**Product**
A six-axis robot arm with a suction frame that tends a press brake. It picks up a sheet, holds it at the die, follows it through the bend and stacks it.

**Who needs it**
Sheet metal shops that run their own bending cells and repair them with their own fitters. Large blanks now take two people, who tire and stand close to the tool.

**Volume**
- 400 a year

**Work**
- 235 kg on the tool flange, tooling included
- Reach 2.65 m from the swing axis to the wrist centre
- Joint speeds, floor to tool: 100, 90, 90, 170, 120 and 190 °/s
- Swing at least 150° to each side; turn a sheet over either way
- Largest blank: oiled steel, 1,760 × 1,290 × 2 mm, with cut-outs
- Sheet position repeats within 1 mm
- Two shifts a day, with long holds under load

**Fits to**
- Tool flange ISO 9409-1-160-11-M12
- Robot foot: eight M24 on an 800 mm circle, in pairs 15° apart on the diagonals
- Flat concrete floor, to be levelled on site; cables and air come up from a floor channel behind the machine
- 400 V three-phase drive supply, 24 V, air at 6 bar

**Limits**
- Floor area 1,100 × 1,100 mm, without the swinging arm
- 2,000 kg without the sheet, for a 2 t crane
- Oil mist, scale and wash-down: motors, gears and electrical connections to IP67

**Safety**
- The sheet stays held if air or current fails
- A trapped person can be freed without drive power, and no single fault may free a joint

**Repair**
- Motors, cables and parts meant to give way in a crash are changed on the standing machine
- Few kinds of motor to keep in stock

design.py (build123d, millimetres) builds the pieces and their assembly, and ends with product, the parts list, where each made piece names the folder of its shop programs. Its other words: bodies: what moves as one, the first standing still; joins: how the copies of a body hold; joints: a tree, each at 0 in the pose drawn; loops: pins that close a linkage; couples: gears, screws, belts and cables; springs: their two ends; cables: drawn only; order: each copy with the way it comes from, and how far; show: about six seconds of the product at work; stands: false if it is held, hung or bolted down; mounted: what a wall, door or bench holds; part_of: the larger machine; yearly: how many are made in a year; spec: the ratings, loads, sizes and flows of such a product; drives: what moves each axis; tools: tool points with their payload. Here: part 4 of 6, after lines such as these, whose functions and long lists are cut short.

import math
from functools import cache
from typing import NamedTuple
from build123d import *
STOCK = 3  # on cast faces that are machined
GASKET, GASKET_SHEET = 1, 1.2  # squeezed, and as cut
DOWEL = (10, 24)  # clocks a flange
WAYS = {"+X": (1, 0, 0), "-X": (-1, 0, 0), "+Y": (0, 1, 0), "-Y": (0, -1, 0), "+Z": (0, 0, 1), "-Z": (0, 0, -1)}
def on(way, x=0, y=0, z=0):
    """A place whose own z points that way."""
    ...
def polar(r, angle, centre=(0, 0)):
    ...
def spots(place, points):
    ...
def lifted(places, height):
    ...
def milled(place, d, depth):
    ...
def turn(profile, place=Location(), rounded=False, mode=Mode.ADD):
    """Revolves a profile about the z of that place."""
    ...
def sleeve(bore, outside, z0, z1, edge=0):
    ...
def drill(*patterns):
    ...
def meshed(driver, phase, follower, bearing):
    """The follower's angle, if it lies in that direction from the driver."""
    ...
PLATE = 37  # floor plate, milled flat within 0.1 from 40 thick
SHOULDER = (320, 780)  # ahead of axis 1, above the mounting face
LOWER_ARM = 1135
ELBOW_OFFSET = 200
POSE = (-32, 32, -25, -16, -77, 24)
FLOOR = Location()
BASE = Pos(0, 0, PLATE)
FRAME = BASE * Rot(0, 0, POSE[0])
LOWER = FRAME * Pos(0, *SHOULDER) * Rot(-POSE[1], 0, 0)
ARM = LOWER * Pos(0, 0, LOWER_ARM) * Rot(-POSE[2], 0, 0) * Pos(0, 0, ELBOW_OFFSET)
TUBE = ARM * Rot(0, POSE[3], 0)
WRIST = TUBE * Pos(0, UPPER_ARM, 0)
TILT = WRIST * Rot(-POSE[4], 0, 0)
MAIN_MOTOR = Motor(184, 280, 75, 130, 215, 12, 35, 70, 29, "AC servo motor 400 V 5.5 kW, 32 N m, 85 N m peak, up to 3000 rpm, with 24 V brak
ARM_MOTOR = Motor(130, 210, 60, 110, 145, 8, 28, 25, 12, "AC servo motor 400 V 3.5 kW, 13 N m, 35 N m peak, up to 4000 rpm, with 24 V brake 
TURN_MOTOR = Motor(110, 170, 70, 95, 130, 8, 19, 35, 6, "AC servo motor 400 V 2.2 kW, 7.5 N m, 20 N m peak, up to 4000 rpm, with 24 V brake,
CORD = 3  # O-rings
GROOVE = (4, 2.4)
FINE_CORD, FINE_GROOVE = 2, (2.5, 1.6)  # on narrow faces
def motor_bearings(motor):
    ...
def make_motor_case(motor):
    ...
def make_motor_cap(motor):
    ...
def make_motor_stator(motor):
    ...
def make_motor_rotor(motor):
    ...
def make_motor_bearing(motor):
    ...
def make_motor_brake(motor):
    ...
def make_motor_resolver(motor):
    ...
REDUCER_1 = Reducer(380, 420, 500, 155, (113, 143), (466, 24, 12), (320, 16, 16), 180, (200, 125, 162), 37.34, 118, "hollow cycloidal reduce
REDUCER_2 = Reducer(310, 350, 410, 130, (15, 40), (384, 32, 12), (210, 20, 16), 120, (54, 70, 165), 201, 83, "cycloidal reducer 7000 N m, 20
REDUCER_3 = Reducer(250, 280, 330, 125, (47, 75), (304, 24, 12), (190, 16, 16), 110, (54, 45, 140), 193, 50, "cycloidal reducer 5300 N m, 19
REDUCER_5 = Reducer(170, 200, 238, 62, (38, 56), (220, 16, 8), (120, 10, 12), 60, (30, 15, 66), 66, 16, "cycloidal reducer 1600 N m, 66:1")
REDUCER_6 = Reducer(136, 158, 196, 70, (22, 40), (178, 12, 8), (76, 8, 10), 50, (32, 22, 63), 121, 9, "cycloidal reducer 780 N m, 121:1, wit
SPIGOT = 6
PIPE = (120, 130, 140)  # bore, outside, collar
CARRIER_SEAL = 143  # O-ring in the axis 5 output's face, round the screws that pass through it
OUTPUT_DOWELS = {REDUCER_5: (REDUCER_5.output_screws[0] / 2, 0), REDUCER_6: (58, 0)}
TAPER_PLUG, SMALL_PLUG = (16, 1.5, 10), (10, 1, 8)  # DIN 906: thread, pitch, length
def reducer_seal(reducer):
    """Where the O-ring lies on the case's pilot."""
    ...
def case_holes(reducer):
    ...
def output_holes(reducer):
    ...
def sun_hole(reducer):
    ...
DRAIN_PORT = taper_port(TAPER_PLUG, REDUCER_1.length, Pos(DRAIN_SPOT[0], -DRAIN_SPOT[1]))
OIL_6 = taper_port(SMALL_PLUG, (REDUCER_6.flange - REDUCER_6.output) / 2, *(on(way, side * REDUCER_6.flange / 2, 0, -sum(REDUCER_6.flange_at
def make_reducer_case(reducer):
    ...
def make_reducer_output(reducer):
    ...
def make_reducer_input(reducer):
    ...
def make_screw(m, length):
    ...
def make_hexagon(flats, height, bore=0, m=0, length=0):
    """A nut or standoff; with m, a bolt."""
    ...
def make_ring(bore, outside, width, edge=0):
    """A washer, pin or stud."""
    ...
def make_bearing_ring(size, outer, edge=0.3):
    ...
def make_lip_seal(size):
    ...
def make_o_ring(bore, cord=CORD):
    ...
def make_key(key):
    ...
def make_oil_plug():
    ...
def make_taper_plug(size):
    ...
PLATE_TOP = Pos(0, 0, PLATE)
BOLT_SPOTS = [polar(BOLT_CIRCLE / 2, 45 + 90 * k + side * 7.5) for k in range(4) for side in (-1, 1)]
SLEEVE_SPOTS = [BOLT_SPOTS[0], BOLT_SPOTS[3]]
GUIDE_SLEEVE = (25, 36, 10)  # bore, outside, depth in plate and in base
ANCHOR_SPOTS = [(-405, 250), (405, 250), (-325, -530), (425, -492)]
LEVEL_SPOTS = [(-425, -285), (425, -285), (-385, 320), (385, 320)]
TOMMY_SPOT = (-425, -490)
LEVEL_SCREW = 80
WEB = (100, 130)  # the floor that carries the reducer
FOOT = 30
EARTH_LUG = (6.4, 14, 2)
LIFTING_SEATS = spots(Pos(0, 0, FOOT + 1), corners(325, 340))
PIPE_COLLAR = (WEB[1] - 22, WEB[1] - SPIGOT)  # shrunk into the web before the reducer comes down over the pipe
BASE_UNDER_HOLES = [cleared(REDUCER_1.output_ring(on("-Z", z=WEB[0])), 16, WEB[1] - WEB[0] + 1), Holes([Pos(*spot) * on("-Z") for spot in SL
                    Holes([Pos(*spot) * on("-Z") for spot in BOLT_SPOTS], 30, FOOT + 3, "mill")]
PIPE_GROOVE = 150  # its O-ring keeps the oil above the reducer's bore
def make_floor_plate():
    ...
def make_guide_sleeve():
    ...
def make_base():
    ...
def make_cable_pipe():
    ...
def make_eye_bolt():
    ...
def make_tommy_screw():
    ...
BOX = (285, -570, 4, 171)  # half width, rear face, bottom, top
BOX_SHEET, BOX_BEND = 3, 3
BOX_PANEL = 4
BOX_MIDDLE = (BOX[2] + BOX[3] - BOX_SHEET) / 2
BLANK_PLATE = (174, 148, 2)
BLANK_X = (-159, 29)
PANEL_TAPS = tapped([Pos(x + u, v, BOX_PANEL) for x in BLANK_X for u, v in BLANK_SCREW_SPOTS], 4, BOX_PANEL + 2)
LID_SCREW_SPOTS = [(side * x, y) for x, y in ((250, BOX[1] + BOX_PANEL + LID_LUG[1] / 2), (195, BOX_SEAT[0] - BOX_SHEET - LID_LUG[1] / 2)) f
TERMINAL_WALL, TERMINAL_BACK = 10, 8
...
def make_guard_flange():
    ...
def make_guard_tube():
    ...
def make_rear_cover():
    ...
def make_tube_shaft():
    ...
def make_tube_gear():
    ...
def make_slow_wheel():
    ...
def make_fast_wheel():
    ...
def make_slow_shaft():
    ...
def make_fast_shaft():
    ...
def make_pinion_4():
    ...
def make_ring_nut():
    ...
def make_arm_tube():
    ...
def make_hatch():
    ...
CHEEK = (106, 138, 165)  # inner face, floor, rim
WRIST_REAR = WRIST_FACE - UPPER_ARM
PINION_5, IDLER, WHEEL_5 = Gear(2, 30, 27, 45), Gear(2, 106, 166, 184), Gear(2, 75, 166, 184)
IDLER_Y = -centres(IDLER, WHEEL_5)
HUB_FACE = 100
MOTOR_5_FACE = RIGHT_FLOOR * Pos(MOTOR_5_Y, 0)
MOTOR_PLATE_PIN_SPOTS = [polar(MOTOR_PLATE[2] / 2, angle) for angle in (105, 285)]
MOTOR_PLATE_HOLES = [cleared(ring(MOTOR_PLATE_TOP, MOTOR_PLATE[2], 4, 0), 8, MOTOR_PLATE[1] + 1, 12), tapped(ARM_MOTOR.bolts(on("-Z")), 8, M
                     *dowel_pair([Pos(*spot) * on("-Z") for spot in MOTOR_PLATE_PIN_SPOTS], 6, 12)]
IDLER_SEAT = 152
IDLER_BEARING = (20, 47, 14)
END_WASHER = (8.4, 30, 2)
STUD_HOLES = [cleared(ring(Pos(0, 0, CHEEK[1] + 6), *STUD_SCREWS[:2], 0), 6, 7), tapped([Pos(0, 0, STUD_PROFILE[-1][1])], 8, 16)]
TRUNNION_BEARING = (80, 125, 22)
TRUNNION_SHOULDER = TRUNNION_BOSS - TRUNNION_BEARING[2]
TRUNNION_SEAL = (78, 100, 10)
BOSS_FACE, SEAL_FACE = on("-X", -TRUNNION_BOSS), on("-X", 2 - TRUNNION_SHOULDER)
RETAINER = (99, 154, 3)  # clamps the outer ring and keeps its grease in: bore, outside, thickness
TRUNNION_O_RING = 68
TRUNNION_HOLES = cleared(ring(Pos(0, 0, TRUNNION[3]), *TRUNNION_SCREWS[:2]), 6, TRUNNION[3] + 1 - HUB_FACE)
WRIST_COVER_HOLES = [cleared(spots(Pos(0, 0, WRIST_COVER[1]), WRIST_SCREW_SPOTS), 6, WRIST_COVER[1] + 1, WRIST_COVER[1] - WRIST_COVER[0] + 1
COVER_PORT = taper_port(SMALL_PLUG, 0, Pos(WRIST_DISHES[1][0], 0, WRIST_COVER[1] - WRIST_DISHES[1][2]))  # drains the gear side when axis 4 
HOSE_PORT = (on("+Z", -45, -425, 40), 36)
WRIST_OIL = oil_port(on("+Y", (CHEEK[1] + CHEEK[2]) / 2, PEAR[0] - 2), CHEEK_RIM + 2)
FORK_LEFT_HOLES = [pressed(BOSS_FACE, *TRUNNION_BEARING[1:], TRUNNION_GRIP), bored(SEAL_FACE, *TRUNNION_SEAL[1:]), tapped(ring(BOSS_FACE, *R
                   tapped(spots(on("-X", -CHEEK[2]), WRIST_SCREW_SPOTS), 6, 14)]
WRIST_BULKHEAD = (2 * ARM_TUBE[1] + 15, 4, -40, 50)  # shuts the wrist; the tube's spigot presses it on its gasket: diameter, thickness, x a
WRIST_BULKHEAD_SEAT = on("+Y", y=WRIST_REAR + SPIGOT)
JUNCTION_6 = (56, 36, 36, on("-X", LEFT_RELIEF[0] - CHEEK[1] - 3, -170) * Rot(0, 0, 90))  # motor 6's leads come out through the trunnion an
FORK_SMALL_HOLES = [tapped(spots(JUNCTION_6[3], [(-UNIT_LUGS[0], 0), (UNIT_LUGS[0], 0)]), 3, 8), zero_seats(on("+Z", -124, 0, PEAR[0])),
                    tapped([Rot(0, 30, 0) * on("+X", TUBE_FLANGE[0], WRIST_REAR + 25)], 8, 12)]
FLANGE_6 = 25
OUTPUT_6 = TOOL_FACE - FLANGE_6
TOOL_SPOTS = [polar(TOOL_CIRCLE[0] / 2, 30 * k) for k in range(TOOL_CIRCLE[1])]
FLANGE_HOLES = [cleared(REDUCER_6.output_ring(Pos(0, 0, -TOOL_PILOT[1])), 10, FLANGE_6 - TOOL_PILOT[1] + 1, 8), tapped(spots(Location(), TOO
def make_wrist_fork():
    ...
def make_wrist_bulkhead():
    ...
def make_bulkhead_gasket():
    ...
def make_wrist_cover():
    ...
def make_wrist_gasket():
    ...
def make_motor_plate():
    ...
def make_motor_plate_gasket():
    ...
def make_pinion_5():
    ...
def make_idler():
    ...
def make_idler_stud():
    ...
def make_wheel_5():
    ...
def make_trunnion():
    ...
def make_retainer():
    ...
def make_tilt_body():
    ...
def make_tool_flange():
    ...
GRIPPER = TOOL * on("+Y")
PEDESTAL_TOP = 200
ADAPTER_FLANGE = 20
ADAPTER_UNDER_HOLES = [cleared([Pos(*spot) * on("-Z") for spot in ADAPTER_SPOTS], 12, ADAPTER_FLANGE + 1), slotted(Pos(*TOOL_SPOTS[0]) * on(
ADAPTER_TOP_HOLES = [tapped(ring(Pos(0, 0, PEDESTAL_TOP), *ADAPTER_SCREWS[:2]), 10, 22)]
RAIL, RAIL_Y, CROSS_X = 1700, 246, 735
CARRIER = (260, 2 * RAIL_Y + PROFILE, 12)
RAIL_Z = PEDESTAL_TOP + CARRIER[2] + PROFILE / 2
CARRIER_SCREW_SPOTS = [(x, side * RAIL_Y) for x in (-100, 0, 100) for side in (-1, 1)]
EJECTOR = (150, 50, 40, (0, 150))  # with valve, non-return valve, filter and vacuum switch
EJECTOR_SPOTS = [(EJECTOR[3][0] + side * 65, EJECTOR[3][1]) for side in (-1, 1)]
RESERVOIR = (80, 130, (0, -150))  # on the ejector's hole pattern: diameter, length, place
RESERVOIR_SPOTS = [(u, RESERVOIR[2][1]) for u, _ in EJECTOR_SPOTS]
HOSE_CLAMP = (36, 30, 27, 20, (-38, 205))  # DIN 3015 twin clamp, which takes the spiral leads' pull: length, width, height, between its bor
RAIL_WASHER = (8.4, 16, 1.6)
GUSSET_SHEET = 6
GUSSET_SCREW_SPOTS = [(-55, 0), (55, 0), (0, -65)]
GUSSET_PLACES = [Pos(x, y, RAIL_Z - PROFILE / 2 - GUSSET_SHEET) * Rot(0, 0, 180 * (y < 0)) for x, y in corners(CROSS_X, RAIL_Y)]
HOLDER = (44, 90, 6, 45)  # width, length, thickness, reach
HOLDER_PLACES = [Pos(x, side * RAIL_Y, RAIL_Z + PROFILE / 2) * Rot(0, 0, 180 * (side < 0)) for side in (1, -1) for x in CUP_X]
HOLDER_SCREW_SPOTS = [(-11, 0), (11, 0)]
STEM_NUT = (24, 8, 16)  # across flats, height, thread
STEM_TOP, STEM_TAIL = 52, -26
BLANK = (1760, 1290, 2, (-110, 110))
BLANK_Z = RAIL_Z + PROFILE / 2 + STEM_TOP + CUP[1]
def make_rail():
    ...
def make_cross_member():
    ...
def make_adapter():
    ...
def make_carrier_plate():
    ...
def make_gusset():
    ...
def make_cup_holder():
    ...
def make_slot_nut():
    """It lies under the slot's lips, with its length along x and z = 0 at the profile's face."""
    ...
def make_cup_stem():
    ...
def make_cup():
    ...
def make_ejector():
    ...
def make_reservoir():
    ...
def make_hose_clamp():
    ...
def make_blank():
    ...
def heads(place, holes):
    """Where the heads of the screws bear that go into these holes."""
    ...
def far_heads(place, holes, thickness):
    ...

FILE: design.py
def motor_heads(motor, place):
    return motor.bolts(place * on("-Z", z=-motor.flange))


HALF_TURN = Rot(0, 0, 180)
SQUEEZED = Pos(0, 0, (GASKET - GASKET_SHEET) / 2)
FACE_GROOVE = Pos(0, 0, CORD / 2 - GROOVE[1] - 0.3)
FINE_FACE_GROOVE = Pos(0, 0, -FINE_GROOVE[1] / 2)
PINION_1_ANGLE = meshed(CENTRE_GEAR, 0, PINION_1, MOTOR_1_BEARING)
SLOW_ANGLE = meshed(TUBE_GEAR, -POSE[3], SLOW_PINION, BEARINGS_4[0])
FAST_ANGLE = meshed(SLOW_WHEEL, SLOW_ANGLE, FAST_PINION, BEARINGS_4[1])
IDLER_ANGLE = meshed(WHEEL_5, 0, IDLER, 180)
SLOW = ARM * on("-Y") * Pos(*SLOW_SPOT) * Rot(0, 0, SLOW_ANGLE)
FAST = ARM * on("-Y") * Pos(*FAST_SPOT) * Rot(0, 0, FAST_ANGLE)
SHAFT, SHAFT_REAR = TUBE * on("+Y"), TUBE * on("-Y")
WHEEL = WRIST * on("+X")
STUD_PLACE = WHEEL * Pos(IDLER_Y, 0)
CRADLE = FRAME * Pos(PIVOT[0], 0, 0)
RISER_PLACE = FRAME * RISER_SEAT
END_COVER_PLACE = BALANCER * Pos(0, 0, BARREL[2] - END_COVER)
EYE_PIN_PLACE = LOWER * EYE_SEAT * on("-Z", z=8)
PIVOT_PLACES = [CRADLE * seat * on("-Z", z=PIVOT_FLANGE[1] - PIVOT_FLANGE[2]) for seat in PIVOT_SEATS]
WRIST_SIDES = [WRIST * on(way, side * CHEEK[2]) for way, side in (("+X", 1), ("-X", -1))]
TRUNNION_PLACE = TILT * on("-X")
BOX_SIDES = [BASE * Pos(0, 0, BOX_MIDDLE) * Rot(0, angle, 0) for angle in (0, 180)]
PANEL = BASE * on("-Y", 0, BOX[1] + BOX_PANEL, BOX_MIDDLE)
SOCKET_PLACES = {socket: CONNECTORS * CONNECTOR_TOP * Pos(*socket[0]) for socket in (POWER_SOCKET, WRIST_SOCKET)}
ROUND_PLACES = spots(CONNECTORS * CONNECTOR_TOP, ROUND_SOCKETS)
EARTH_PLACE = heads(TERMINAL_PLACE, TERMINAL_HOLES[1])[0] * Pos(0, 0, SEALING_WASHERS[6][2])
BOARD_COVER_PLACE = FRAME * on("+X", BOARD_FACE - GASKET - BOARD_COVER[2], *COMPARTMENT[:2])
COVER_INSIDE = BOARD_COVER_PLACE * Pos(0, 0, BOARD_COVER[2] + GASKET)
POST_PLACES = spots(COVER_INSIDE, POST_SPOTS)
BUTTON_PLACES = [place * on("-Z") for place in spots(BOARD_COVER_PLACE, BUTTON_SPOTS)]
CARRIER_PLACE = GRIPPER * Pos(0, 0, PEDESTAL_TOP)
EJECTOR_PLACE = CARRIER_PLACE * Pos(*EJECTOR[3]) * on("-Z")
RESERVOIR_PLACE = CARRIER_PLACE * Pos(*RESERVOIR[2]) * on("-Z")
HOSE_CLAMP_PLACE = CARRIER_PLACE * Pos(*HOSE_CLAMP[4]) * on("-Z")
STEM_PLACES = [GRIPPER * place * Pos(0, HOLDER[3]) for place in HOLDER_PLACES]

MOTORS = [  # axis 1 to 6
    (MAIN_MOTOR, FRAME * MOTOR_1_FACE * Rot(0, 0, 90) * on("-Z")), (MAIN_MOTOR, FRAME * on("+X", RING[0], *SHOULDER) * HALF_TURN), (MAIN_MOTOR, ARM * on("+X", DRUM[0], 0, -ELBOW_OFFSET) * HALF_TURN),
    (ARM_MOTOR, ARM * MOTOR_4_FACE * on("-Z")), (ARM_MOTOR, WRIST * MOTOR_5_FACE * Pos(0, 0, GASKET)), (TURN_MOTOR, TILT * on("+Y", y=OUTPUT_6 - REDUCER_6.length))]
ROTORS = [FRAME * Pos(*MOTOR_1_SPOT, MOTOR_1_SEAT) * Rot(0, 0, PINION_1_ANGLE) * on("-Z"), MOTORS[1][1], MOTORS[2][1], MOTORS[3][1] * Rot(0, 0, meshed(FAST_WHEEL, FAST_ANGLE, PINION_4, BEARINGS_4[2])),
          MOTORS[4][1] * Rot(0, 0, meshed(IDLER, IDLER_ANGLE, PINION_5, 180)), MOTORS[5][1]]
CASES = {1: FRAME * on("-Z", z=WEB[1]), 2: FRAME * on("+X", HUBS[0][0], *SHOULDER), 3: ARM * on("+X", HUBS[1][0], 0, -ELBOW_OFFSET), 5: WRIST * on("-X", HUB_FACE), 6: TILT * on("+Y", y=OUTPUT_6)}
OUTPUTS = {1: BASE * on("-Z", z=WEB[1]), 2: LOWER * on("+X", HUBS[0][0]), 3: LOWER * on("+X", HUBS[1][0], 0, LOWER_ARM), 5: TILT * on("-X", HUB_FACE), 6: GRIPPER * Pos(0, 0, -FLANGE_6)}
SEGMENT_PLACE = CASES[3] * Pos(0, 0, -REDUCER_3.flange_at[0])
DOWEL_PLACES = [*(SHAFT * Pos(0, 0, z) * FLANGE_DOWEL for z in (SHAFT_FACE, WRIST_FACE)), OUTPUTS[5] * Pos(*OUTPUT_DOWELS[REDUCER_5]), OUTPUTS[6] * Pos(*OUTPUT_DOWELS[REDUCER_6])]
DRAIN_PLACE = OUTPUTS[1] * DRAIN_PORT.places[0]
REDUCERS = {1: REDUCER_1, 2: REDUCER_2, 3: REDUCER_3, 5: REDUCER_5, 6: REDUCER_6}
SLOT_PLACES = [*[CARRIER_PLACE * Pos(*spot) * on("-Z", z=CARRIER[2]) for spot in CARRIER_SCREW_SPOTS],
               *[GRIPPER * place * Pos(u, v) * Rot(0, 0, 90 * (u == 0)) * on("-Z", z=GUSSET_SHEET) for place in GUSSET_PLACES for u, v in GUSSET_SCREW_SPOTS],
               *[GRIPPER * place * Pos(*spot) for place in HOLDER_PLACES for spot in HOLDER_SCREW_SPOTS]]
GUSSET_SLOTS = len(CARRIER_SCREW_SPOTS) + len(GUSSET_PLACES) * len(GUSSET_SCREW_SPOTS)

SCREWS = {  # ISO 4762, class 12.9, fitted with thread locker: body, size, length, places
    "Anchor bolt": ("base", 20, PLATE, spots(PLATE_TOP, ANCHOR_SPOTS)),
    "Box screw": ("base", 8, 25, lifted(heads(TERMINAL_PLACE, TERMINAL_HOLES[0]), SEALING_WASHERS[8][2])),
    "Earth screw": ("base", 6, 25, [EARTH_PLACE * Pos(0, 0, EARTH_LUG[2])]),
    "Connector plate screw": ("base", 4, 16, spots(CONNECTORS * CONNECTOR_TOP, TERMINAL_SCREW_SPOTS)),
    "Socket screw": ("base", 4, 8, lifted(heads(CONNECTORS, CONNECTOR_TAPS[0]), GASKET + SOCKET_FLANGE)),
    "Lid screw": ("base", 4, 8, spots(BASE * Pos(0, 0, BOX[3]), LID_SCREW_SPOTS)),
    "Blank plate screw": ("base", 4, 6, lifted(heads(PANEL, PANEL_TAPS), BLANK_PLATE[2])),
    "Side plate screw": ("base", 3, 5, [head for place in BOX_SIDES for head in lifted(heads(place, SIDE_TAPS), SIDE_PLATE[2])]),
    "Axis 1 output screw": ("base", 16, 55, heads(BASE, BASE_UNDER_HOLES[0])),
    "Axis 1 case screw": ("frame", 12, 35, heads(CASES[1], case_holes(REDUCER_1))),
    "Stop pin screw": ("frame", 8, 25, [FRAME * KEEPER_SEAT * Pos(0, 0, KEEPER[2])]),
    "Keeper screw": ("frame", 12, 30, lifted(heads(FRAME, KEEPER_TAPS), KEEPER[2])),
    "Riser bracket screw": ("frame", 6, 16, lifted(heads(FRAME, RISER_TAPS), RISER_SHEET)),
    "Riser clip screw": ("frame", 6, 80, lifted(heads(RISER_PLACE, RISER_CLIP_TAPS), CLIP[2])),
    "Centre gear screw": ("centre gear", 8, 30, heads(FRAME, CENTRE_GEAR_HOLES)),
    "Motor 1 screw": ("frame", 12, 30, motor_heads(*MOTORS[0])),
    "Motor 2 screw": ("frame", 12, 30, motor_heads(*MOTORS[1])),
    "Axis 2 pinion screw": ("rotor 2", 12, 50, heads(CASES[2], sun_hole(REDUCER_2))),
    "Axis 2 case screw": ("frame", 12, 45, heads(CASES[2], case_holes(REDUCER_2))),
    "Axis 2 output screw": ("lower arm", 16, 60, heads(LOWER, ARM_RIGHT_HOLES[0])),
    "Board cover screw": ("frame", 5, 10, spots(FRAME * BOARD_SEAT * Pos(0, 0, GASKET + BOARD_COVER[2]), COVER_SCREW_SPOTS)),
    "Board screw": ("frame", 3, 6, lifted(POST_PLACES[:4], LONG_STANDOFF + BOARD) + lifted(POST_PLACES[4:], STANDOFF + BOARD) + spots(COVER_INSIDE * Pos(0, 0, UNIT_LUGS[1]), UNIT_SPOTS)),
    "Cradle screw": ("frame", 16, 80, heads(CRADLE, CRADLE_TOP_HOLES[0])),
    "Left pivot screw": ("frame", 8, 20, heads(PIVOT_PLACES[1], PIVOT_HOLES)),
    "Right pivot screw": ("frame", 8, 20, heads(PIVOT_PLACES[0], PIVOT_HOLES)),
    "Guide screw": ("balancer", 8, 25, heads(BALANCER, GUIDE_HOLES)),
    "Balancer cover screw": ("balancer", 12, 30, far_heads(END_COVER_PLACE, END_COVER_HOLES[0], END_COVER)),
    "Balancer cap screw": ("balancer", 8, 16, heads(END_COVER_PLACE * on("-Z"), CAP_HOLES)),
    "Eye pin screw": ("lower arm", 6, 16, heads(EYE_PIN_PLACE, EYE_PIN_HOLES)),
    "Buffer head screw": ("lower arm", 6, 16, [head for seat in BUFFER_SEATS for head in heads(LOWER * seat * Pos(0, 0, BUFFER[2]), BUFFER_HEAD_HOLES)]),
    "Clip screw": ("lower arm", 6, 80, lifted(heads(LOWER, CLIP_HOLES), CLIP[2])),
    "Axis 3 output screw": ("lower arm", 16, 55, heads(LOWER, ARM_RIGHT_HOLES[1])),
    "Axis 3 case screw": ("arm housing", 12, 45, heads(CASES[3], case_holes(REDUCER_3))[SEGMENT_SCREWS[-1] + 1:SEGMENT_SCREWS[0]]),
    "Stop segment screw": ("arm housing", 12, 65, heads(SEGMENT_PLACE, SEGMENT_HOLES)),
    "Gear plate screw": ("arm housing", 8, 25, heads(ARM * RIM_4, GEAR_PLATE_HOLES[1])),
    "Guard screw": ("arm housing", 5, 16, heads(ARM * COVER_4, GUARD_HOLES)),
    "Bracket screw": ("arm housing", 6, 12, lifted(heads(ARM, BRACKET_TAPS), BRACKET_SHEET)),
    "Motor 3 screw": ("arm housing", 12, 30, motor_heads(*MOTORS[2])),
    "Axis 3 pinion screw": ("rotor 3", 12, 50, heads(CASES[3], sun_hole(REDUCER_3))),
    "Motor 4 screw": ("arm housing", 8, 25, motor_heads(*MOTORS[3])),

    "Rear cover screw": ("arm housing", 8, 60, heads(ARM * COVER_4, REAR_COVER_HOLES[1])),
    "Tube screw": ("tube", 12, 40, far_heads(SHAFT, ARM_TUBE_HOLES[0], TUBE_FLANGE[1])),
    "Wrist screw": ("tube", 12, 40, far_heads(SHAFT, ARM_TUBE_HOLES[1], TUBE_FLANGE[1])),
    "Hatch screw": ("tube", 5, 10, lifted(heads(SHAFT, HATCH_TAPS), HATCH[2])),
    "Motor 5 screw": ("tube", 8, 25, motor_heads(*MOTORS[4])),
    "Motor plate screw": ("tube", 8, 25, heads(MOTORS[4][1], MOTOR_PLATE_HOLES[0])),
    "Stud screw": ("tube", 6, 16, heads(STUD_PLACE, STUD_HOLES[0])),
    "Idler screw": ("tube", 8, 16, [STUD_PLACE * Pos(0, 0, IDLER_SEAT + 2 * IDLER_BEARING[2] + END_WASHER[2])]),
    "Wheel screw": ("axis 5 wheel", 8, 16, [WHEEL * Pos(0, 0, WHEEL_5.z1 + END_WASHER[2])]),
    "Axis 5 case screw": ("tube", 8, 22, heads(CASES[5], case_holes(REDUCER_5))),
    "Axis 5 output screw": ("tilt body", 12, 65, heads(OUTPUTS[5], output_holes(REDUCER_5))),
    "Junction screw": ("tube", 3, 8, lifted(heads(WRIST, FORK_SMALL_HOLES[0]), UNIT_LUGS[1])),
    "Trunnion screw": ("tilt body", 6, 60, heads(TRUNNION_PLACE, TRUNNION_HOLES)),
    "Retainer screw": ("tube", 5, 12, lifted(heads(WRIST, FORK_LEFT_HOLES[2]), RETAINER[2])),
    "Right cover screw": ("tube", 6, 25, heads(WRIST_SIDES[0] * Pos(0, 0, GASKET), WRIST_COVER_HOLES[0])),
    "Left cover screw": ("tube", 6, 25, heads(WRIST_SIDES[1] * Pos(0, 0, GASKET), WRIST_COVER_HOLES[0])),
    "Motor 6 screw": ("tilt body", 8, 22, motor_heads(*MOTORS[5])),
    "Axis 6 pinion screw": ("rotor 6", 6, 20, heads(CASES[6], sun_hole(REDUCER_6))),
    "Axis 6 case screw": ("tilt body", 8, 22, heads(CASES[6], case_holes(REDUCER_6))),
    "Tool flange screw": ("tool", 10, 25, heads(GRIPPER, FLANGE_HOLES[0])),
    "Adapter screw": ("tool", 12, 40, far_heads(GRIPPER, ADAPTER_UNDER_HOLES[0], ADAPTER_FLANGE)),
    "Carrier screw": ("tool", 10, 30, lifted(heads(GRIPPER, ADAPTER_TOP_HOLES[0]), CARRIER[2])),
    "Ejector screw": ("tool", 6, 20, spots(CARRIER_PLACE * on("-Z", z=-8), [(u, -v) for u, v in EJECTOR_SPOTS])),
    "Reservoir screw": ("tool", 6, 20, spots(CARRIER_PLACE * on("-Z", z=-8), [(u, -v) for u, v in RESERVOIR_SPOTS])),
    "Hose clamp screw": ("tool", 6, 35, [HOSE_CLAMP_PLACE * Pos(0, 0, HOSE_CLAMP[2])]),
    "Rail screw": ("tool", 8, 25, lifted(SLOT_PLACES[:len(CARRIER_SCREW_SPOTS)], CARRIER[2] + RAIL_WASHER[2])),
    "Gusset screw": ("tool", 8, 16, lifted(SLOT_PLACES[len(CARRIER_SCREW_SPOTS):GUSSET_SLOTS], GUSSET_SHEET)),
    "Holder screw": ("tool", 8, 16, lifted(SLOT_PLACES[GUSSET_SLOTS:], HOLDER[2]))}


def screws(name):
    return [place * make_screw(*SCREWS[name][1:3]) for place in SCREWS[name][3]]


def motors(motor, make):
    return [place * make(motor) for size, place in MOTORS if size == motor]


def rotors(motor):
    return [place * make_motor_rotor(motor) for (size, _), place in zip(MOTORS, ROTORS) if size == motor]


def rotor_bearings(motor):
    return [place * seat * make_motor_bearing(motor) for size, place in MOTORS if size == motor for seat in motor_bearings(motor)]


def motor_seals(motor):
    return [place * FACE_GROOVE * make_o_ring(motor.seal) for size, place in MOTORS if size == motor]


def case_seal(axis):
    return CASES[axis] * Pos(0, 0, reducer_seal(REDUCERS[axis])) * make_o_ring(REDUCERS[axis].body - GROOVE[1] - CORD)


OUTER_SEATS = [shaft * Pos(0, 0, z) for z in (LAY_SHOULDERS[0] - LAY_BEARING[2], LAY_SHOULDERS[1] + END_FLOAT) for shaft in (SLOW, FAST)]
INNER_SEATS = OUTER_SEATS[:2] + lifted(OUTER_SEATS[2:], -END_FLOAT)
IDLER_SEATS = [STUD_PLACE * Pos(0, 0, IDLER_SEAT + k * IDLER_BEARING[2]) for k in (0, 1)]
FRONT_SEAT, REAR_SEAT = SHAFT * Pos(0, 0, FRONT_BEARING_Y), SHAFT_REAR * Pos(0, 0, -CASE[2])
TRUNNION_SEAT = TRUNNION_PLACE * Pos(0, 0, TRUNNION_SHOULDER)
EYE_BEARING_SEAT = ROD * on("+X", -EYE_BEARING[2] / 2)
OIL_PLACES = [place * port.places[0] for place, ports in ((FRAME, FRAME_OIL), (ARM, HOUSING_OIL), (WRIST, [WRIST_OIL])) for port in ports]
TAPER_PLACES = [place * port.places[0] for place, ports in ((FRAME, OIL_2), (ARM, OIL_3_4)) for port in ports]
SMALL_PLUG_PLACES = [*(side * Pos(0, 0, GASKET) * COVER_PORT.places[0] for side in WRIST_SIDES), *heads(CASES[6], OIL_6)]


# ---------------------------------------------------------------- the harness's way, and the grommets that seal and grip it
def point(place, *at):
    return [round(v, 3) for v in (place * Pos(*at)).position]


def heading(place, way="+Z"):
    return [round(v, 6) for v in (place * Pos(WAYS.get(way, way))).position - place.position]


SPOTS = {"base": BASE, "frame": FRAME, "lower arm": LOWER, "arm housing": ARM, "tube": WRIST, "tilt body": TILT, "tool": GRIPPER}


def stops(body, *rows):
    """Points of a cable's way: x, y, z and heading, in that link's own coordinates."""
    return [(body, Vector(point(SPOTS[body], *row[:3])), Vector(heading(SPOTS[body], row[3])).normalized()) for row in rows]


def end(body, place, u=0, v=0, way="-Z"):
    return [(body, Vector(point(place, u, v, 0)), Vector(heading(place, way)).normalized())]


def bend(ends, steps):
    """Points of the arc between two points of a way."""
    (body, start, way), (_, finish, _) = ends
    arc = Edge.make_tangent_arc(start, way, finish)
    return [ends[0], *((body, arc.position_at(k / steps), arc.tangent_at(k / steps)) for k in range(1, steps)), ends[1]]


def bundle(side, *ways):
    """Sections along a bundle's middle, each turned from the last by the least angle."""
    sections, last, side = [], ways[0][0][2], Vector(side)
    for body, at, way in sum(ways, []):
        side, last = side - (way + last) * side.dot(way) / (1 + last.dot(way)), way
        sections.append((body, Location(Plane(at, x_dir=side, z_dir=way))))
    return sections


LANES = {"power 3": (13, 11.5), "power 4": (13, -11.5), "power 5": (0, 11.5), "power 6": (0, -11.5), "user": (-13, 11.5), "air": (-13, -11.5),
         "signal 3": (-19.5, 0), "signal 4": (19.5, 0), "signal 5": (-6.5, 0), "signal 6": (6.5, 0)}
TUBE_LANES = {"power 5": (-11, 5), "signal 5": (-11, -5), "power 6": (0, 5), "signal 6": (0, -5), "air": (11, 5), "user": (11, -5)}
GAUGE = {**{f"power {k}": 12 if k < 4 else 10 for k in range(1, 7)}, **{f"signal {k}": 7 for k in range(1, 7)}, "user": 8, "air": 8, "bus": 7, "brake supply": 6, "weep hole": 12}
# Through axis 1 the leads lie in one ring, and are not tied to each other. They are robot cables with PUR sheaths and spiral screens, and a PUR air hose, all rated for 360 degrees of twist a metre each way.
# They are clamped without twist at the axis's zero, and with slack, which bows them aside.
RISER_LEADS = ["user", "power 3", "bus", "brake supply", "power 2", "power 1", "power 6", "power 4", "air", "power 5"]
RISER_RING = (17.5, 50)  # radius, and the angle from which they follow clockwise
RISER_GAUGES = [GAUGE[name] for name in RISER_LEADS]
RISER_LANES = {name: polar(RISER_RING[0], RISER_RING[1] - 360 * (sum(RISER_GAUGES[:k]) + GAUGE[name] / 2) / sum(RISER_GAUGES)) for k, name in enumerate(RISER_LEADS)}
BASE_RUN, PORT_BEND = 45, 50  # the harness's height in the base, and its radius into the pedestal
BOW = (25, 4)  # so far from each grip, the slack has taken the leads so far aside
RISER_TOP = (RISER_SEAT.position.X - CLIP[2] / 2, RISER_CLIP_SPOT[0])
RISER_DROP = (52, 105)  # above the clamp the leads are tied into a bundle, which arches over the bracket and comes down here
PORT_WEB = 4  # x of the grommet's web where they enter the pedestal
LIMB_ROLL = 212  # of the lanes where they leave it
RISER_FOOT = bundle(heading(BASE, "+X"), stops("base", (0, -250, BASE_RUN, "+Y")), bend(stops("base", (0, BASE_RUN - PIPE_COLLAR[0], BASE_RUN, "+Y"), (0, 0, PIPE_COLLAR[0], "+Z")), 3),
                    stops("base", (0, 0, TWIST_FOOT, "+Z"), (0, -BOW[1], TWIST_FOOT + BOW[0], (0, -2 * BOW[1], BOW[0]))))
RISER_HEAD = bundle(heading(FRAME, "+X"), stops("frame", (RISER_TOP[0], RISER_TOP[1] - BOW[1], TWIST_HEAD - BOW[0], (0, 2 * BOW[1], BOW[0])), (*RISER_TOP, TWIST_HEAD, "+Z")),
                    bend(stops("frame", (*RISER_TOP, TWIST_HEAD + LEAD_GRIP, "+Z"), (*RISER_DROP, TWIST_HEAD + LEAD_GRIP, "-Z")), 6),
                    bend(stops("frame", (PORT_WEB + PORT_BEND, HARNESS_IN[0], HARNESS_IN[1] + PORT_BEND, "-Z"), (PORT_WEB, *HARNESS_IN, "-X")), 3))
RISER = RISER_FOOT + RISER_HEAD
LIMB = bundle(heading(FRAME, (0, *polar(1, LIMB_ROLL))), stops("frame", *[(x, *HARNESS_OUT, "+X") for x in (PORT_WEB, 13, 190)]),
              stops("lower arm", (290, 0, 0, (-0.35, 0, 1)), *[(*spot, "+Z") for spot in CLIP_SPOTS], (420, 0, LOWER_ARM, (1, 0, 0.2))),  # it leaves on axis 3, clear of the hub's rim
              stops("arm housing", (490, 110, -150, (0, 1, 0.5)), (420, 250, -112, (-0.8, 0.6, 0)), (260, 300, -112, "-X"),
                    (DRUM[0] + STOCK - BRACKET_SHEET / 2, BRACKET_EYE[0], -ELBOW_OFFSET - BRACKET_EYE[1], "-X"), (-10, 272, -168, "-X"), (-140, 205, -110, (-0.5, -0.6, 0.6))))
INTO_TUBE = Vector(-CABLE_WAY[0], 0, -CABLE_WAY[1]).normalized()
ELBOW = bundle(heading(ARM, (INTO_TUBE.Z, 0, -INTO_TUBE.X)),
               stops("arm housing", (CABLE_WAY[0] - 8, 50, CABLE_WAY[1] + 6, "-Y"), (CABLE_WAY[0], CASE[2], CABLE_WAY[1], "-Y"), (CABLE_WAY[0], CASE[0], CABLE_WAY[1], "-Y"),
                     (*(INTO_TUBE * -119 - Vector(0, 320, 0)), tuple(INTO_TUBE)), (*(INTO_TUBE * -66 - Vector(0, 320, 0)), tuple(INTO_TUBE)), (*(INTO_TUBE * -12 + Vector(0, CASE[0], 0)), "+Y"), (0, CASE[1], 0, "+Y")),
               stops("tube", (0, -640, 0, "+Y")))
INTO_WRIST = bundle(heading(WRIST, "+Z"), stops("tube", (WRIST_BULKHEAD[2], WRIST_REAR + SPIGOT + WRIST_BULKHEAD[1] / 2, 0, "+Y")))
LOOP = bundle(heading(WRIST, "+X"), stops("tube", (-45, -425, 86, "+Z"), (-60, -350, 200, (-0.2, 1, 0.2)), (-150, -150, 200, (-0.4, 1, 0))))
LOOP_LANES = {"user": (5, 0), "air": (-5, 0)}
BESIDE = {"power": -4, "signal": 6}  # on the way to a motor
GROMMET_RIM, GROMMET_SQUEEZE = 4, 1  # as fitted, and what the cored hole takes off it


class Grommet(NamedTuple):
    body: str
    host: str
    place: Location  # its web, with z along the cables
    d: float
    rim: tuple  # from z, to z
    lanes: dict
    way_in: str
    web: float = 6


PORT_PLACES = [TERMINAL_PLACE * place * on("-Z", z=-TERMINAL_BACK / 2) for place in TERMINAL_PORTS.places]
PORT_LANES = [{"power 4": (7, -5), "power 5": (0, 8), "power 6": (-7, -5)},
              {"power 1": (-11, -2), "power 2": (-2, 10), "power 3": (10.5, 3), "brake supply": (-6, -12), "user": (3, -11), "bus": (11, -8)}]
CLIP_PLACES = [place for _, place in LIMB[4:6]]
CLIP_INSERT = Grommet("lower arm", "Harness clip", Location(), CLIP[3], (-CLIP[1] / 2, CLIP[1] / 2), LANES, "+Z", LEAD_GRIP)  # the clamp squeezes it on to each lead
RISER_INSERT = CLIP_INSERT._replace(body="frame", place=FRAME * Pos(*RISER_TOP, RISER_CLIP_SPOT[1]), lanes=RISER_LANES)
GROMMETS = {"Wrist power grommet": Grommet("base", "Terminal housing", PORT_PLACES[0], TERMINAL_PORTS.d, (-7, 7), PORT_LANES[0], "+Z", 12),
            "Terminal grommet": Grommet("base", "Terminal housing", PORT_PLACES[1], TERMINAL_PORTS.d, (-7, 7), PORT_LANES[1], "+Z", 12),
            "Pipe grommet": Grommet("base", "Cable pipe", BASE * Pos(0, 0, TWIST_FOOT - LEAD_GRIP / 2), PIPE[0], (-LEAD_GRIP / 2, LEAD_GRIP), {**RISER_LANES, "weep hole": (0, 42)}, "+Z", LEAD_GRIP),
            "Base harness grommet": Grommet("frame", "Frame", RISER[-1][1], FRAME_PORTS[0][1], (-13, 4), RISER_LANES, "-Z"),
            "Arm harness grommet": Grommet("frame", "Frame", LIMB[1][1], FRAME_PORTS[1][1], (-13, 4), LANES, "+Z"),
            "Motor 2 grommet": Grommet("frame", "Frame", FRAME * FRAME_PORTS[2][0] * Pos(0, 0, 47), FRAME_PORTS[2][1], (-17, 17), {f"{kind} 2": (0, -z) for kind, z in BESIDE.items()}, "+Z"),
            "Motor 1 grommet": Grommet("frame", "Frame", FRAME * FRAME_PORTS[3][0] * Pos(0, 0, 41), FRAME_PORTS[3][1], (-9, 9), {f"{kind} 1": (0, z) for kind, z in BESIDE.items()}, "+Z"),
            "Loop grommet": Grommet("arm housing", "Elbow bracket", LIMB[-3][1], BRACKET_EYE[2], (-9, 9), LANES, "+Z"),
            "Elbow grommet": Grommet("arm housing", "Arm housing", ELBOW[1][1], CABLE_WAY[2], (-14, 6), TUBE_LANES, "-Z"),
            "Guard grommet": Grommet("arm housing", "Guard tube", ELBOW[-2][1], GUARD[0], (-12, 12), TUBE_LANES, "-Z", 20),
            "Bulkhead grommet": Grommet("tube", "Wrist bulkhead", INTO_WRIST[0][1], WRIST_BULKHEAD[3], (-9, 9), TUBE_LANES, "-Z"),
            "Wrist grommet": Grommet("tube", "Wrist fork", LOOP[0][1], HOSE_PORT[1], (-6, 19), LOOP_LANES, "+Z")}


def make_grommet(size):
    with BuildPart() as grommet:
        turn(sleeve(size.d - 2 * GROMMET_RIM, size.d + 2 * GROMMET_SQUEEZE, *size.rim, 1.5))
        turn(sleeve(0, size.d - GROMMET_RIM, -size.web / 2, size.web / 2))
        drill(*(milled(Pos(*spot, size.web / 2), GAUGE[cable], size.web) for cable, spot in size.lanes.items()))
    return grommet.part


def grommet(name):
    return GROMMETS[name].place * make_grommet(GROMMETS[name])


if __name__ == "__main__":
    assembly = Compound(children=[
        FLOOR * make_floor_plate(),  # Floor plate-1
        *[Pos(*spot, PLATE - GUIDE_SLEEVE[2]) * make_guide_sleeve() for spot in SLEEVE_SPOTS],  # Guide sleeve
        *[PLATE_TOP * Pos(*spot, LEVEL_SCREW - PLATE) * make_screw(20, LEVEL_SCREW) for spot in LEVEL_SPOTS],  # Levelling screw
        *[PLATE_TOP * Pos(*spot) * make_hexagon(30, 10, 20) for spot in LEVEL_SPOTS],  # Lock nut
        PLATE_TOP * Pos(*TOMMY_SPOT) * make_tommy_screw(),  # Tommy screw-1
        BASE * make_base(),  # Base-1
        *[BASE * Pos(*spot, FOOT) * make_ring(25, 44, 4) for spot in BOLT_SPOTS],  # Base washer
        *[BASE * Pos(*spot, FOOT + 4) * make_hexagon(36, 15, 0, 24, 70) for spot in BOLT_SPOTS],  # Base bolt
        *[BASE * place * Rot(0, 0, -30) * make_eye_bolt() for place in LIFTING_SEATS],  # Lifting eye
        BASE * make_cable_pipe(),  # Cable pipe-1
        BASE * Pos(0, 0, PIPE_GROOVE) * make_o_ring(PIPE[1] - GROOVE[1] - CORD),  # Pipe O-ring-1
        grommet("Pipe grommet"),  # Pipe grommet-1
        EARTH_PLACE * make_ring(*EARTH_LUG),  # Earth lug-1
        *[place * make_box_side() for place in BOX_SIDES],  # Box side
        *[place * SIDE_SEAT * make_side_plate() for place in BOX_SIDES],  # Side plate
        BASE * Pos(0, 0, BOX[3] - BOX_SHEET) * make_box_lid(),  # Box lid-1
        PANEL * make_box_panel(),  # Box panel-1
        *[BASE * Pos(*spot, BOX[3] - BOX_SHEET - BOX_PANEL) * make_lid_lug() for spot in LID_SCREW_SPOTS],  # Lid lug
        *[PANEL * Pos(x, 0, BOX_PANEL) * make_blank_plate() for x in BLANK_X],  # Blank plate
        TERMINAL_PLACE * make_terminal_housing(),  # Terminal housing-1
        *[place * make_ring(*SEALING_WASHERS[8]) for place in heads(TERMINAL_PLACE, TERMINAL_HOLES[0])],  # Sealing washer
        EARTH_PLACE * on("-Z") * make_ring(*SEALING_WASHERS[6]),  # Earth sealing washer-1
        CONNECTORS * Pos(0, 0, -GASKET) * SQUEEZED * make_terminal_gasket(),  # Terminal gasket-1
        CONNECTORS * make_connector_plate(),  # Connector plate-1
        SOCKET_PLACES[POWER_SOCKET] * SQUEEZED * make_socket_flange(POWER_SOCKET, GASKET_SHEET),  # Power socket gasket-1
        SOCKET_PLACES[WRIST_SOCKET] * SQUEEZED * make_socket_flange(WRIST_SOCKET, GASKET_SHEET),  # Wrist socket gasket-1
        SOCKET_PLACES[POWER_SOCKET] * Pos(0, 0, GASKET) * make_power_socket(POWER_SOCKET),  # Power socket-1
        SOCKET_PLACES[WRIST_SOCKET] * Pos(0, 0, GASKET) * make_power_socket(WRIST_SOCKET),  # Wrist power socket-1
        *[place * make_round_socket(16) for place in ROUND_PLACES[:2]],  # Signal socket
        ROUND_PLACES[2] * make_round_socket(GAUGE["air"]),  # Air coupling-1
        ROUND_PLACES[3] * make_round_socket(12),  # Drain coupling-1
        grommet("Wrist power grommet"),  # Wrist power grommet-1
        grommet("Terminal grommet"),  # Terminal grommet-1
        DRAIN_PLACE * make_drain_fitting(),  # Drain fitting-1
        FRAME * make_frame(),  # Frame-1
        FRAME * Pos(0, 0, GEAR_ROOM[1]) * make_lip_seal(PIPE_SEAL),  # Pipe seal-1
        FRAME * Pos(*STOP_PIN_SPOT) * on("-Z", z=FRAME_FOOT) * make_stop_pin(),  # Stop pin-1
        FRAME * KEEPER_SEAT * make_keeper(),  # Keeper-1
        RISER_PLACE * make_riser_bracket(),  # Riser bracket-1
        RISER_INSERT.place * make_grommet(RISER_INSERT),  # Riser insert-1
        grommet("Base harness grommet"),  # Base harness grommet-1
        grommet("Arm harness grommet"),  # Arm harness grommet-1
        grommet("Motor 2 grommet"),  # Motor 2 grommet-1
        grommet("Motor 1 grommet"),  # Motor 1 grommet-1
        grommet("Elbow grommet"),  # Elbow grommet-1
        grommet("Guard grommet"),  # Guard grommet-1
        grommet("Loop grommet"),  # Loop grommet-1
        grommet("Bulkhead grommet"),  # Bulkhead grommet-1
        grommet("Wrist grommet"),  # Wrist grommet-1
        FRAME * make_centre_gear(),  # Centre gear-1
        ROTORS[0] * make_pinion_1(),  # Axis 1 pinion-1
        BOARD_COVER_PLACE * make_board_cover(),  # Board cover-1
        BOARD_COVER_PLACE * Pos(0, 0, BOARD_COVER[2]) * SQUEEZED * make_board_gasket(),  # Board gasket-1
        *[place * make_button() for place in BUTTON_PLACES],  # Release button
        *[place * on("-Z", z=-BOARD_COVER[2]) * make_hexagon(*BUTTON_NUT) for place in BUTTON_PLACES],  # Button nut
        *[place * make_standoff(LONG_STANDOFF) for place in POST_PLACES[:4]],  # Long standoff
        *[place * make_standoff(STANDOFF) for place in POST_PLACES[4:]],  # Standoff
        COVER_INSIDE * Pos(0, BRAKE_BOARD[2], LONG_STANDOFF) * make_brake_board(),  # Brake release board-1
        COVER_INSIDE * Pos(0, MEASURING_BOARD[2], STANDOFF) * make_measuring_board(),  # Measuring board-1
        COVER_INSIDE * Pos(*BATTERY[3]) * make_lugged_unit(BATTERY),  # Battery-1
        COVER_INSIDE * Pos(*JUNCTION[3]) * make_lugged_unit(JUNCTION),  # Harness junction-1
        CRADLE * make_cradle(),  # Cradle-1
        *[FRAME * Pos(*spot, CRADLE_SEAT[0] - 12) * make_ring(0, 12, 24, 1) for spot in CRADLE_PIN_SPOTS],  # Cradle dowel
        *[place * make_pivot_pin() for place in PIVOT_PLACES],  # Pivot pin
        BALANCER * make_balancer_barrel(),  # Balancer barrel-1
        *[BALANCER * holes.places[0] * make_pivot_bush() for holes in BARREL_SIDE_HOLES],  # Pivot bush
        END_COVER_PLACE * make_balancer_cover(),  # Balancer cover-1
        END_COVER_PLACE * on("-Z") * make_balancer_cap(),  # Balancer cap-1
        BALANCER * make_guide(),  # Rod guide-1
        *[BALANCER * Pos(0, 0, z) * make_ring(*ROD_BUSH, 0.5) for z in (SLEEVE_END, WIPER_SEAT - ROD_BUSH[2])],  # Rod bush
        BALANCER * on("-Z", z=WIPER_SEAT + WIPER[2]) * make_lip_seal(WIPER),  # Rod wiper-1
        ROD * Pos(0, 0, PISTON_FACE) * make_piston(),  # Piston-1
        ROD * on("-Z", z=PISTON_FACE + PISTON_PROFILE[0][1]) * make_hexagon(36, 15, 0, 24, 60),  # Piston bolt-1
        ROD * make_piston_rod(),  # Piston rod-1
        ROD * Pos(0, 0, PISTON_FACE) * make_outer_spring(),  # Outer spring-1
        ROD * Pos(0, 0, PISTON_FACE + TERRACE) * make_middle_spring(),  # Middle spring-1
        ROD * Pos(0, 0, PISTON_FACE + 2 * TERRACE) * make_inner_spring(),  # Inner spring-1

        ROD * Pos(0, 0, STUD / 2 - EYE[2]) * make_stud(),  # Eye stud-1
        ROD * make_rod_eye(),  # Rod eye-1
        EYE_BEARING_SEAT * make_bearing_ring(EYE_BEARING, True),  # Eye bearing outer-1
        EYE_BEARING_SEAT * make_bearing_ring(EYE_BEARING, False, EYE_BEARING_EDGE),  # Eye bearing inner-1
        EYE_PIN_PLACE * make_eye_pin(),  # Eye pin-1
        LOWER * make_lower_arm(),  # Lower arm-1
        LOWER * BUMPER_SEAT * make_bumper(),  # Bumper-1
        *[LOWER * seat * make_buffer_pin() for seat in BUFFER_SEATS],  # Buffer pin
        *[LOWER * seat * Rot(0, 0, angle) * make_buffer_half() for seat in BUFFER_SEATS for angle in (0, 180)],  # Buffer
        *[LOWER * seat * Pos(0, 0, BUFFER_STRAP[3]) * make_ring(*BUFFER_STRAP[:3]) for seat in BUFFER_SEATS],  # Buffer strap
        *[LOWER * seat * Pos(0, 0, BUFFER[2]) * make_buffer_head() for seat in BUFFER_SEATS],  # Buffer head
        *[LOWER * seat * make_clip() for seat in CLIP_SEATS],  # Harness clip
        RISER_PLACE * on("-Z") * make_clip(),  # Harness clip-3
        *[place * make_grommet(CLIP_INSERT) for place in CLIP_PLACES],  # Clip insert
        ARM * make_arm_housing(),  # Arm housing-1
        SEGMENT_PLACE * make_stop_segment(),  # Stop segment-1
        ARM * BRACKET_SEAT * make_elbow_bracket(),  # Elbow bracket-1
        ARM * RIM_4 * make_gear_plate(),  # Gear plate-1
        ARM * RIM_4 * FINE_FACE_GROOVE.inverse() * make_case_o_ring(),  # Gear case O-ring-1
        ARM * COVER_4 * make_guard_flange(),  # Guard flange-1
        ARM * COVER_4 * make_guard_tube(),  # Guard tube-1
        *[ARM * RIM_4 * Pos(*spot, -10) * make_ring(0, 8, 20, 0.8) for spot in CASE_PIN_SPOTS],  # Gear plate dowel
        ARM * COVER_4 * make_rear_cover(),  # Rear cover-1
        SHAFT * make_tube_shaft(),  # Tube shaft-1
        SHAFT * Pos(0, 0, CASE[2]) * make_ring(*SHIM),  # Bearing shim-1
        *[place * Pos(0, 0, -DOWEL[1] / 2) * make_ring(0, *DOWEL, 1) for place in DOWEL_PLACES],  # Flange dowel
        FRONT_SEAT * make_bearing_ring(FRONT_BEARING, True),  # Front bearing outer-1
        FRONT_SEAT * make_bearing_ring(FRONT_BEARING, False),  # Front bearing inner-1
        REAR_SEAT * make_bearing_ring(REAR_BEARING, True),  # Rear bearing outer-1
        REAR_SEAT * make_bearing_ring(REAR_BEARING, False),  # Rear bearing inner-1
        ARM * on("-Y", y=NOSE_FACE) * make_lip_seal(FRONT_SEAL),  # Front seal-1
        ARM * RIM_4 * on("-Z", z=REAR_SEAL[2] + 3) * make_lip_seal(REAR_SEAL),  # Rear seal-1
        SHAFT * TUBE_KEY.place * make_key(TUBE_KEY),  # Tube key-1
        SHAFT_REAR * make_tube_gear(),  # Tube gear-1
        SHAFT_REAR * Pos(0, 0, TUBE_GEAR_HUB[2]) * make_ring_nut(),  # Ring nut-1
        SLOW * make_slow_shaft(),  # Slow shaft-1
        SLOW * make_slow_wheel(),  # Slow wheel-1
        FAST * make_fast_shaft(),  # Fast shaft-1
        FAST * make_fast_wheel(),  # Fast wheel-1
        SLOW * SLOW_KEY.place * make_key(SLOW_KEY),  # Slow wheel key-1
        FAST * FAST_KEY.place * make_key(FAST_KEY),  # Wheel key-1
        *[place * make_bearing_ring(LAY_BEARING, True) for place in OUTER_SEATS],  # Bearing NJ205 outer
        *[place * make_bearing_ring(LAY_BEARING, False) for place in INNER_SEATS],  # Bearing NJ205 inner
        *[place * make_bearing_ring(IDLER_BEARING, True) for place in IDLER_SEATS],  # Bearing 6204 outer
        *[place * make_bearing_ring(IDLER_BEARING, False) for place in IDLER_SEATS],  # Bearing 6204 inner
        ROTORS[3] * make_pinion_4(),  # Axis 4 pinion-1
        SHAFT * make_arm_tube(),  # Arm tube-1
        SHAFT * HATCH_SEAT * make_hatch(),  # Hatch-1
        WRIST * make_wrist_fork(),  # Wrist fork-1
        WRIST * WRIST_BULKHEAD_SEAT * make_wrist_bulkhead(),  # Wrist bulkhead-1
        WRIST * WRIST_BULKHEAD_SEAT * Pos(0, 0, WRIST_BULKHEAD[1]) * SQUEEZED * make_bulkhead_gasket(),  # Bulkhead gasket-1
        WRIST * JUNCTION_6[3] * make_lugged_unit(JUNCTION_6),  # Motor 6 junction-1
        *[side * SQUEEZED * make_wrist_gasket() for side in WRIST_SIDES],  # Wrist gasket
        *[side * Pos(0, 0, GASKET) * make_wrist_cover() for side in WRIST_SIDES],  # Wrist cover
        WRIST * MOTOR_5_FACE * SQUEEZED * make_motor_plate_gasket(),  # Motor plate gasket-1
        MOTORS[4][1] * make_motor_plate(),  # Motor plate-1
        *[MOTORS[4][1] * Pos(*spot, -10) * make_ring(0, 6, 20, 0.6) for spot in MOTOR_PLATE_PIN_SPOTS],  # Motor plate dowel
        ROTORS[4] * make_pinion_5(),  # Axis 5 pinion-1
        STUD_PLACE * make_idler_stud(),  # Idler stud-1
        STUD_PLACE * Rot(0, 0, IDLER_ANGLE) * make_idler(),  # Idler-1
        WHEEL * make_wheel_5(),  # Axis 5 wheel-1
        *[SCREWS[name][3][0] * Pos(0, 0, -END_WASHER[2]) * make_ring(*END_WASHER) for name in ("Idler screw", "Wheel screw")],  # End washer
        OUTPUTS[5] * FACE_GROOVE * make_o_ring(CARRIER_SEAL),  # Axis 5 output seal-1
        TRUNNION_PLACE * make_trunnion(),  # Trunnion-1
        TRUNNION_SEAT * make_bearing_ring(TRUNNION_BEARING, True),  # Trunnion bearing outer-1
        TRUNNION_SEAT * make_bearing_ring(TRUNNION_BEARING, False),  # Trunnion bearing inner-1
        WRIST * BOSS_FACE * make_retainer(),  # Retainer-1
        WRIST * SEAL_FACE * on("-Z") * make_lip_seal(TRUNNION_SEAL),  # Trunnion seal-1
        TRUNNION_PLACE * Pos(0, 0, HUB_FACE) * FINE_FACE_GROOVE * make_o_ring(TRUNNION_O_RING, FINE_CORD),  # Trunnion O-ring-1
        TILT * make_tilt_body(),  # Tilt body-1
        GRIPPER * make_tool_flange(),  # Tool flange-1
        GRIPPER * Pos(*TOOL_SPOTS[0], -12) * make_ring(0, 12, 24, 1),  # Tool dowel-1
        GRIPPER * make_adapter(),  # Adapter-1
        CARRIER_PLACE * make_carrier_plate(),  # Carrier plate-1
        EJECTOR_PLACE * make_ejector(),  # Ejector-1
        RESERVOIR_PLACE * make_reservoir(),  # Vacuum reservoir-1
        HOSE_CLAMP_PLACE * make_hose_clamp(),  # Hose clamp-1
        *[place * make_ring(*RAIL_WASHER) for place in lifted(SCREWS["Rail screw"][3], -RAIL_WASHER[2])],  # Rail washer
        *[GRIPPER * on("+X", 0, side * RAIL_Y, RAIL_Z) * make_rail() for side in (1, -1)],  # Rail
        *[GRIPPER * on("+Y", side * CROSS_X, 0, RAIL_Z) * make_cross_member() for side in (1, -1)],  # Cross member
        *[GRIPPER * place * make_gusset() for place in GUSSET_PLACES],  # Gusset
        *[GRIPPER * place * make_cup_holder() for place in HOLDER_PLACES],  # Cup holder
        *[place * make_slot_nut() for place in SLOT_PLACES],  # Slot nut
        *[place * make_cup_stem() for place in STEM_PLACES],  # Cup stem
        *[place * Pos(0, 0, -STEM_NUT[1]) * make_hexagon(*STEM_NUT) for place in STEM_PLACES],  # Stem nut
        *[place * Pos(0, 0, STEM_TOP) * make_cup() for place in STEM_PLACES],  # Suction cup
        GRIPPER * Pos(*BLANK[3], BLANK_Z) * make_blank(),  # Blank-1
        *[place * make_oil_plug() for place in OIL_PLACES],  # Oil plug
        *[place * make_taper_plug(TAPER_PLUG) for place in TAPER_PLACES],  # Taper plug
        *[place * make_taper_plug(SMALL_PLUG) for place in SMALL_PLUG_PLACES],  # Small taper plug
        *motors(MAIN_MOTOR, make_motor_case),  # Main motor case
        *motors(MAIN_MOTOR, make_motor_cap),  # Main motor cap
        *motors(MAIN_MOTOR, make_motor_stator),  # Main motor stator
        *motors(MAIN_MOTOR, make_motor_brake),  # Main motor brake
        *motors(MAIN_MOTOR, make_motor_resolver),  # Main motor resolver
        *rotors(MAIN_MOTOR),  # Main motor rotor
        *rotor_bearings(MAIN_MOTOR),  # Main motor bearing
        *motor_seals(MAIN_MOTOR),  # Main motor seal
        *motors(ARM_MOTOR, make_motor_case),  # Arm motor case
        *motors(ARM_MOTOR, make_motor_cap),  # Arm motor cap
        *motors(ARM_MOTOR, make_motor_stator),  # Arm motor stator
        *motors(ARM_MOTOR, make_motor_brake),  # Arm motor brake
        *motors(ARM_MOTOR, make_motor_resolver),  # Arm motor resolver
        *rotors(ARM_MOTOR),  # Arm motor rotor
        *rotor_bearings(ARM_MOTOR),  # Arm motor bearing
        *motor_seals(ARM_MOTOR),  # Arm motor seal
        *motors(TURN_MOTOR, make_motor_case),  # Turn motor case
        *motors(TURN_MOTOR, make_motor_cap),  # Turn motor cap
        *motors(TURN_MOTOR, make_motor_stator),  # Turn motor stator
        *motors(TURN_MOTOR, make_motor_brake),  # Turn motor brake
        *motors(TURN_MOTOR, make_motor_resolver),  # Turn motor resolver
        *rotors(TURN_MOTOR),  # Turn motor rotor
        *rotor_bearings(TURN_MOTOR),  # Turn motor bearing
        *motor_seals(TURN_MOTOR),  # Turn motor seal
        CASES[1] * make_reducer_case(REDUCER_1),  # Reducer 1 case-1
        OUTPUTS[1] * make_reducer_output(REDUCER_1),  # Reducer 1 output-1
        CASES[1] * make_reducer_input(REDUCER_1),  # Reducer 1 input-1
        case_seal(1),  # Reducer 1 seal-1
        CASES[2] * make_reducer_case(REDUCER_2),  # Reducer 2 case-1
        OUTPUTS[2] * make_reducer_output(REDUCER_2),  # Reducer 2 output-1
        CASES[2] * HALF_TURN * make_reducer_input(REDUCER_2),  # Reducer 2 input-1
        case_seal(2),  # Reducer 2 seal-1
        CASES[3] * make_reducer_case(REDUCER_3),  # Reducer 3 case-1
        OUTPUTS[3] * make_reducer_output(REDUCER_3),  # Reducer 3 output-1
        CASES[3] * HALF_TURN * make_reducer_input(REDUCER_3),  # Reducer 3 input-1
        case_seal(3),  # Reducer 3 seal-1
        CASES[5] * make_reducer_case(REDUCER_5),  # Reducer 5 case-1
        OUTPUTS[5] * make_reducer_output(REDUCER_5),  # Reducer 5 output-1
        CASES[5] * make_reducer_input(REDUCER_5),  # Reducer 5 input-1
        case_seal(5),  # Reducer 5 seal-1
        CASES[6] * make_reducer_case(REDUCER_6),  # Reducer 6 case-1
        OUTPUTS[6] * make_reducer_output(REDUCER_6),  # Reducer 6 output-1
        CASES[6] * make_reducer_input(REDUCER_6),  # Reducer 6 input-1
        case_seal(6),  # Reducer 6 seal-1
        *screws("Anchor bolt"),  # Anchor bolt
        *screws("Box screw"),  # Box screw
        *screws("Earth screw"),  # Earth screw
        *screws("Socket screw"),  # Socket screw
        *screws("Connector plate screw"),  # Connector plate screw
        *screws("Lid screw"),  # Lid screw
        *screws("Blank plate screw"),  # Blank plate screw
        *screws("Side plate screw"),  # Side plate screw
        *screws("Axis 1 output screw"),  # Axis 1 output screw
        *screws("Axis 1 case screw"),  # Axis 1 case screw
        *screws("Stop pin screw"),  # Stop pin screw
        *screws("Keeper screw"),  # Keeper screw
        *screws("Riser bracket screw"),  # Riser bracket screw
        *screws("Riser clip screw"),  # Riser clip screw
        *screws("Centre gear screw"),  # Centre gear screw
        *screws("Motor 1 screw"),  # Motor 1 screw
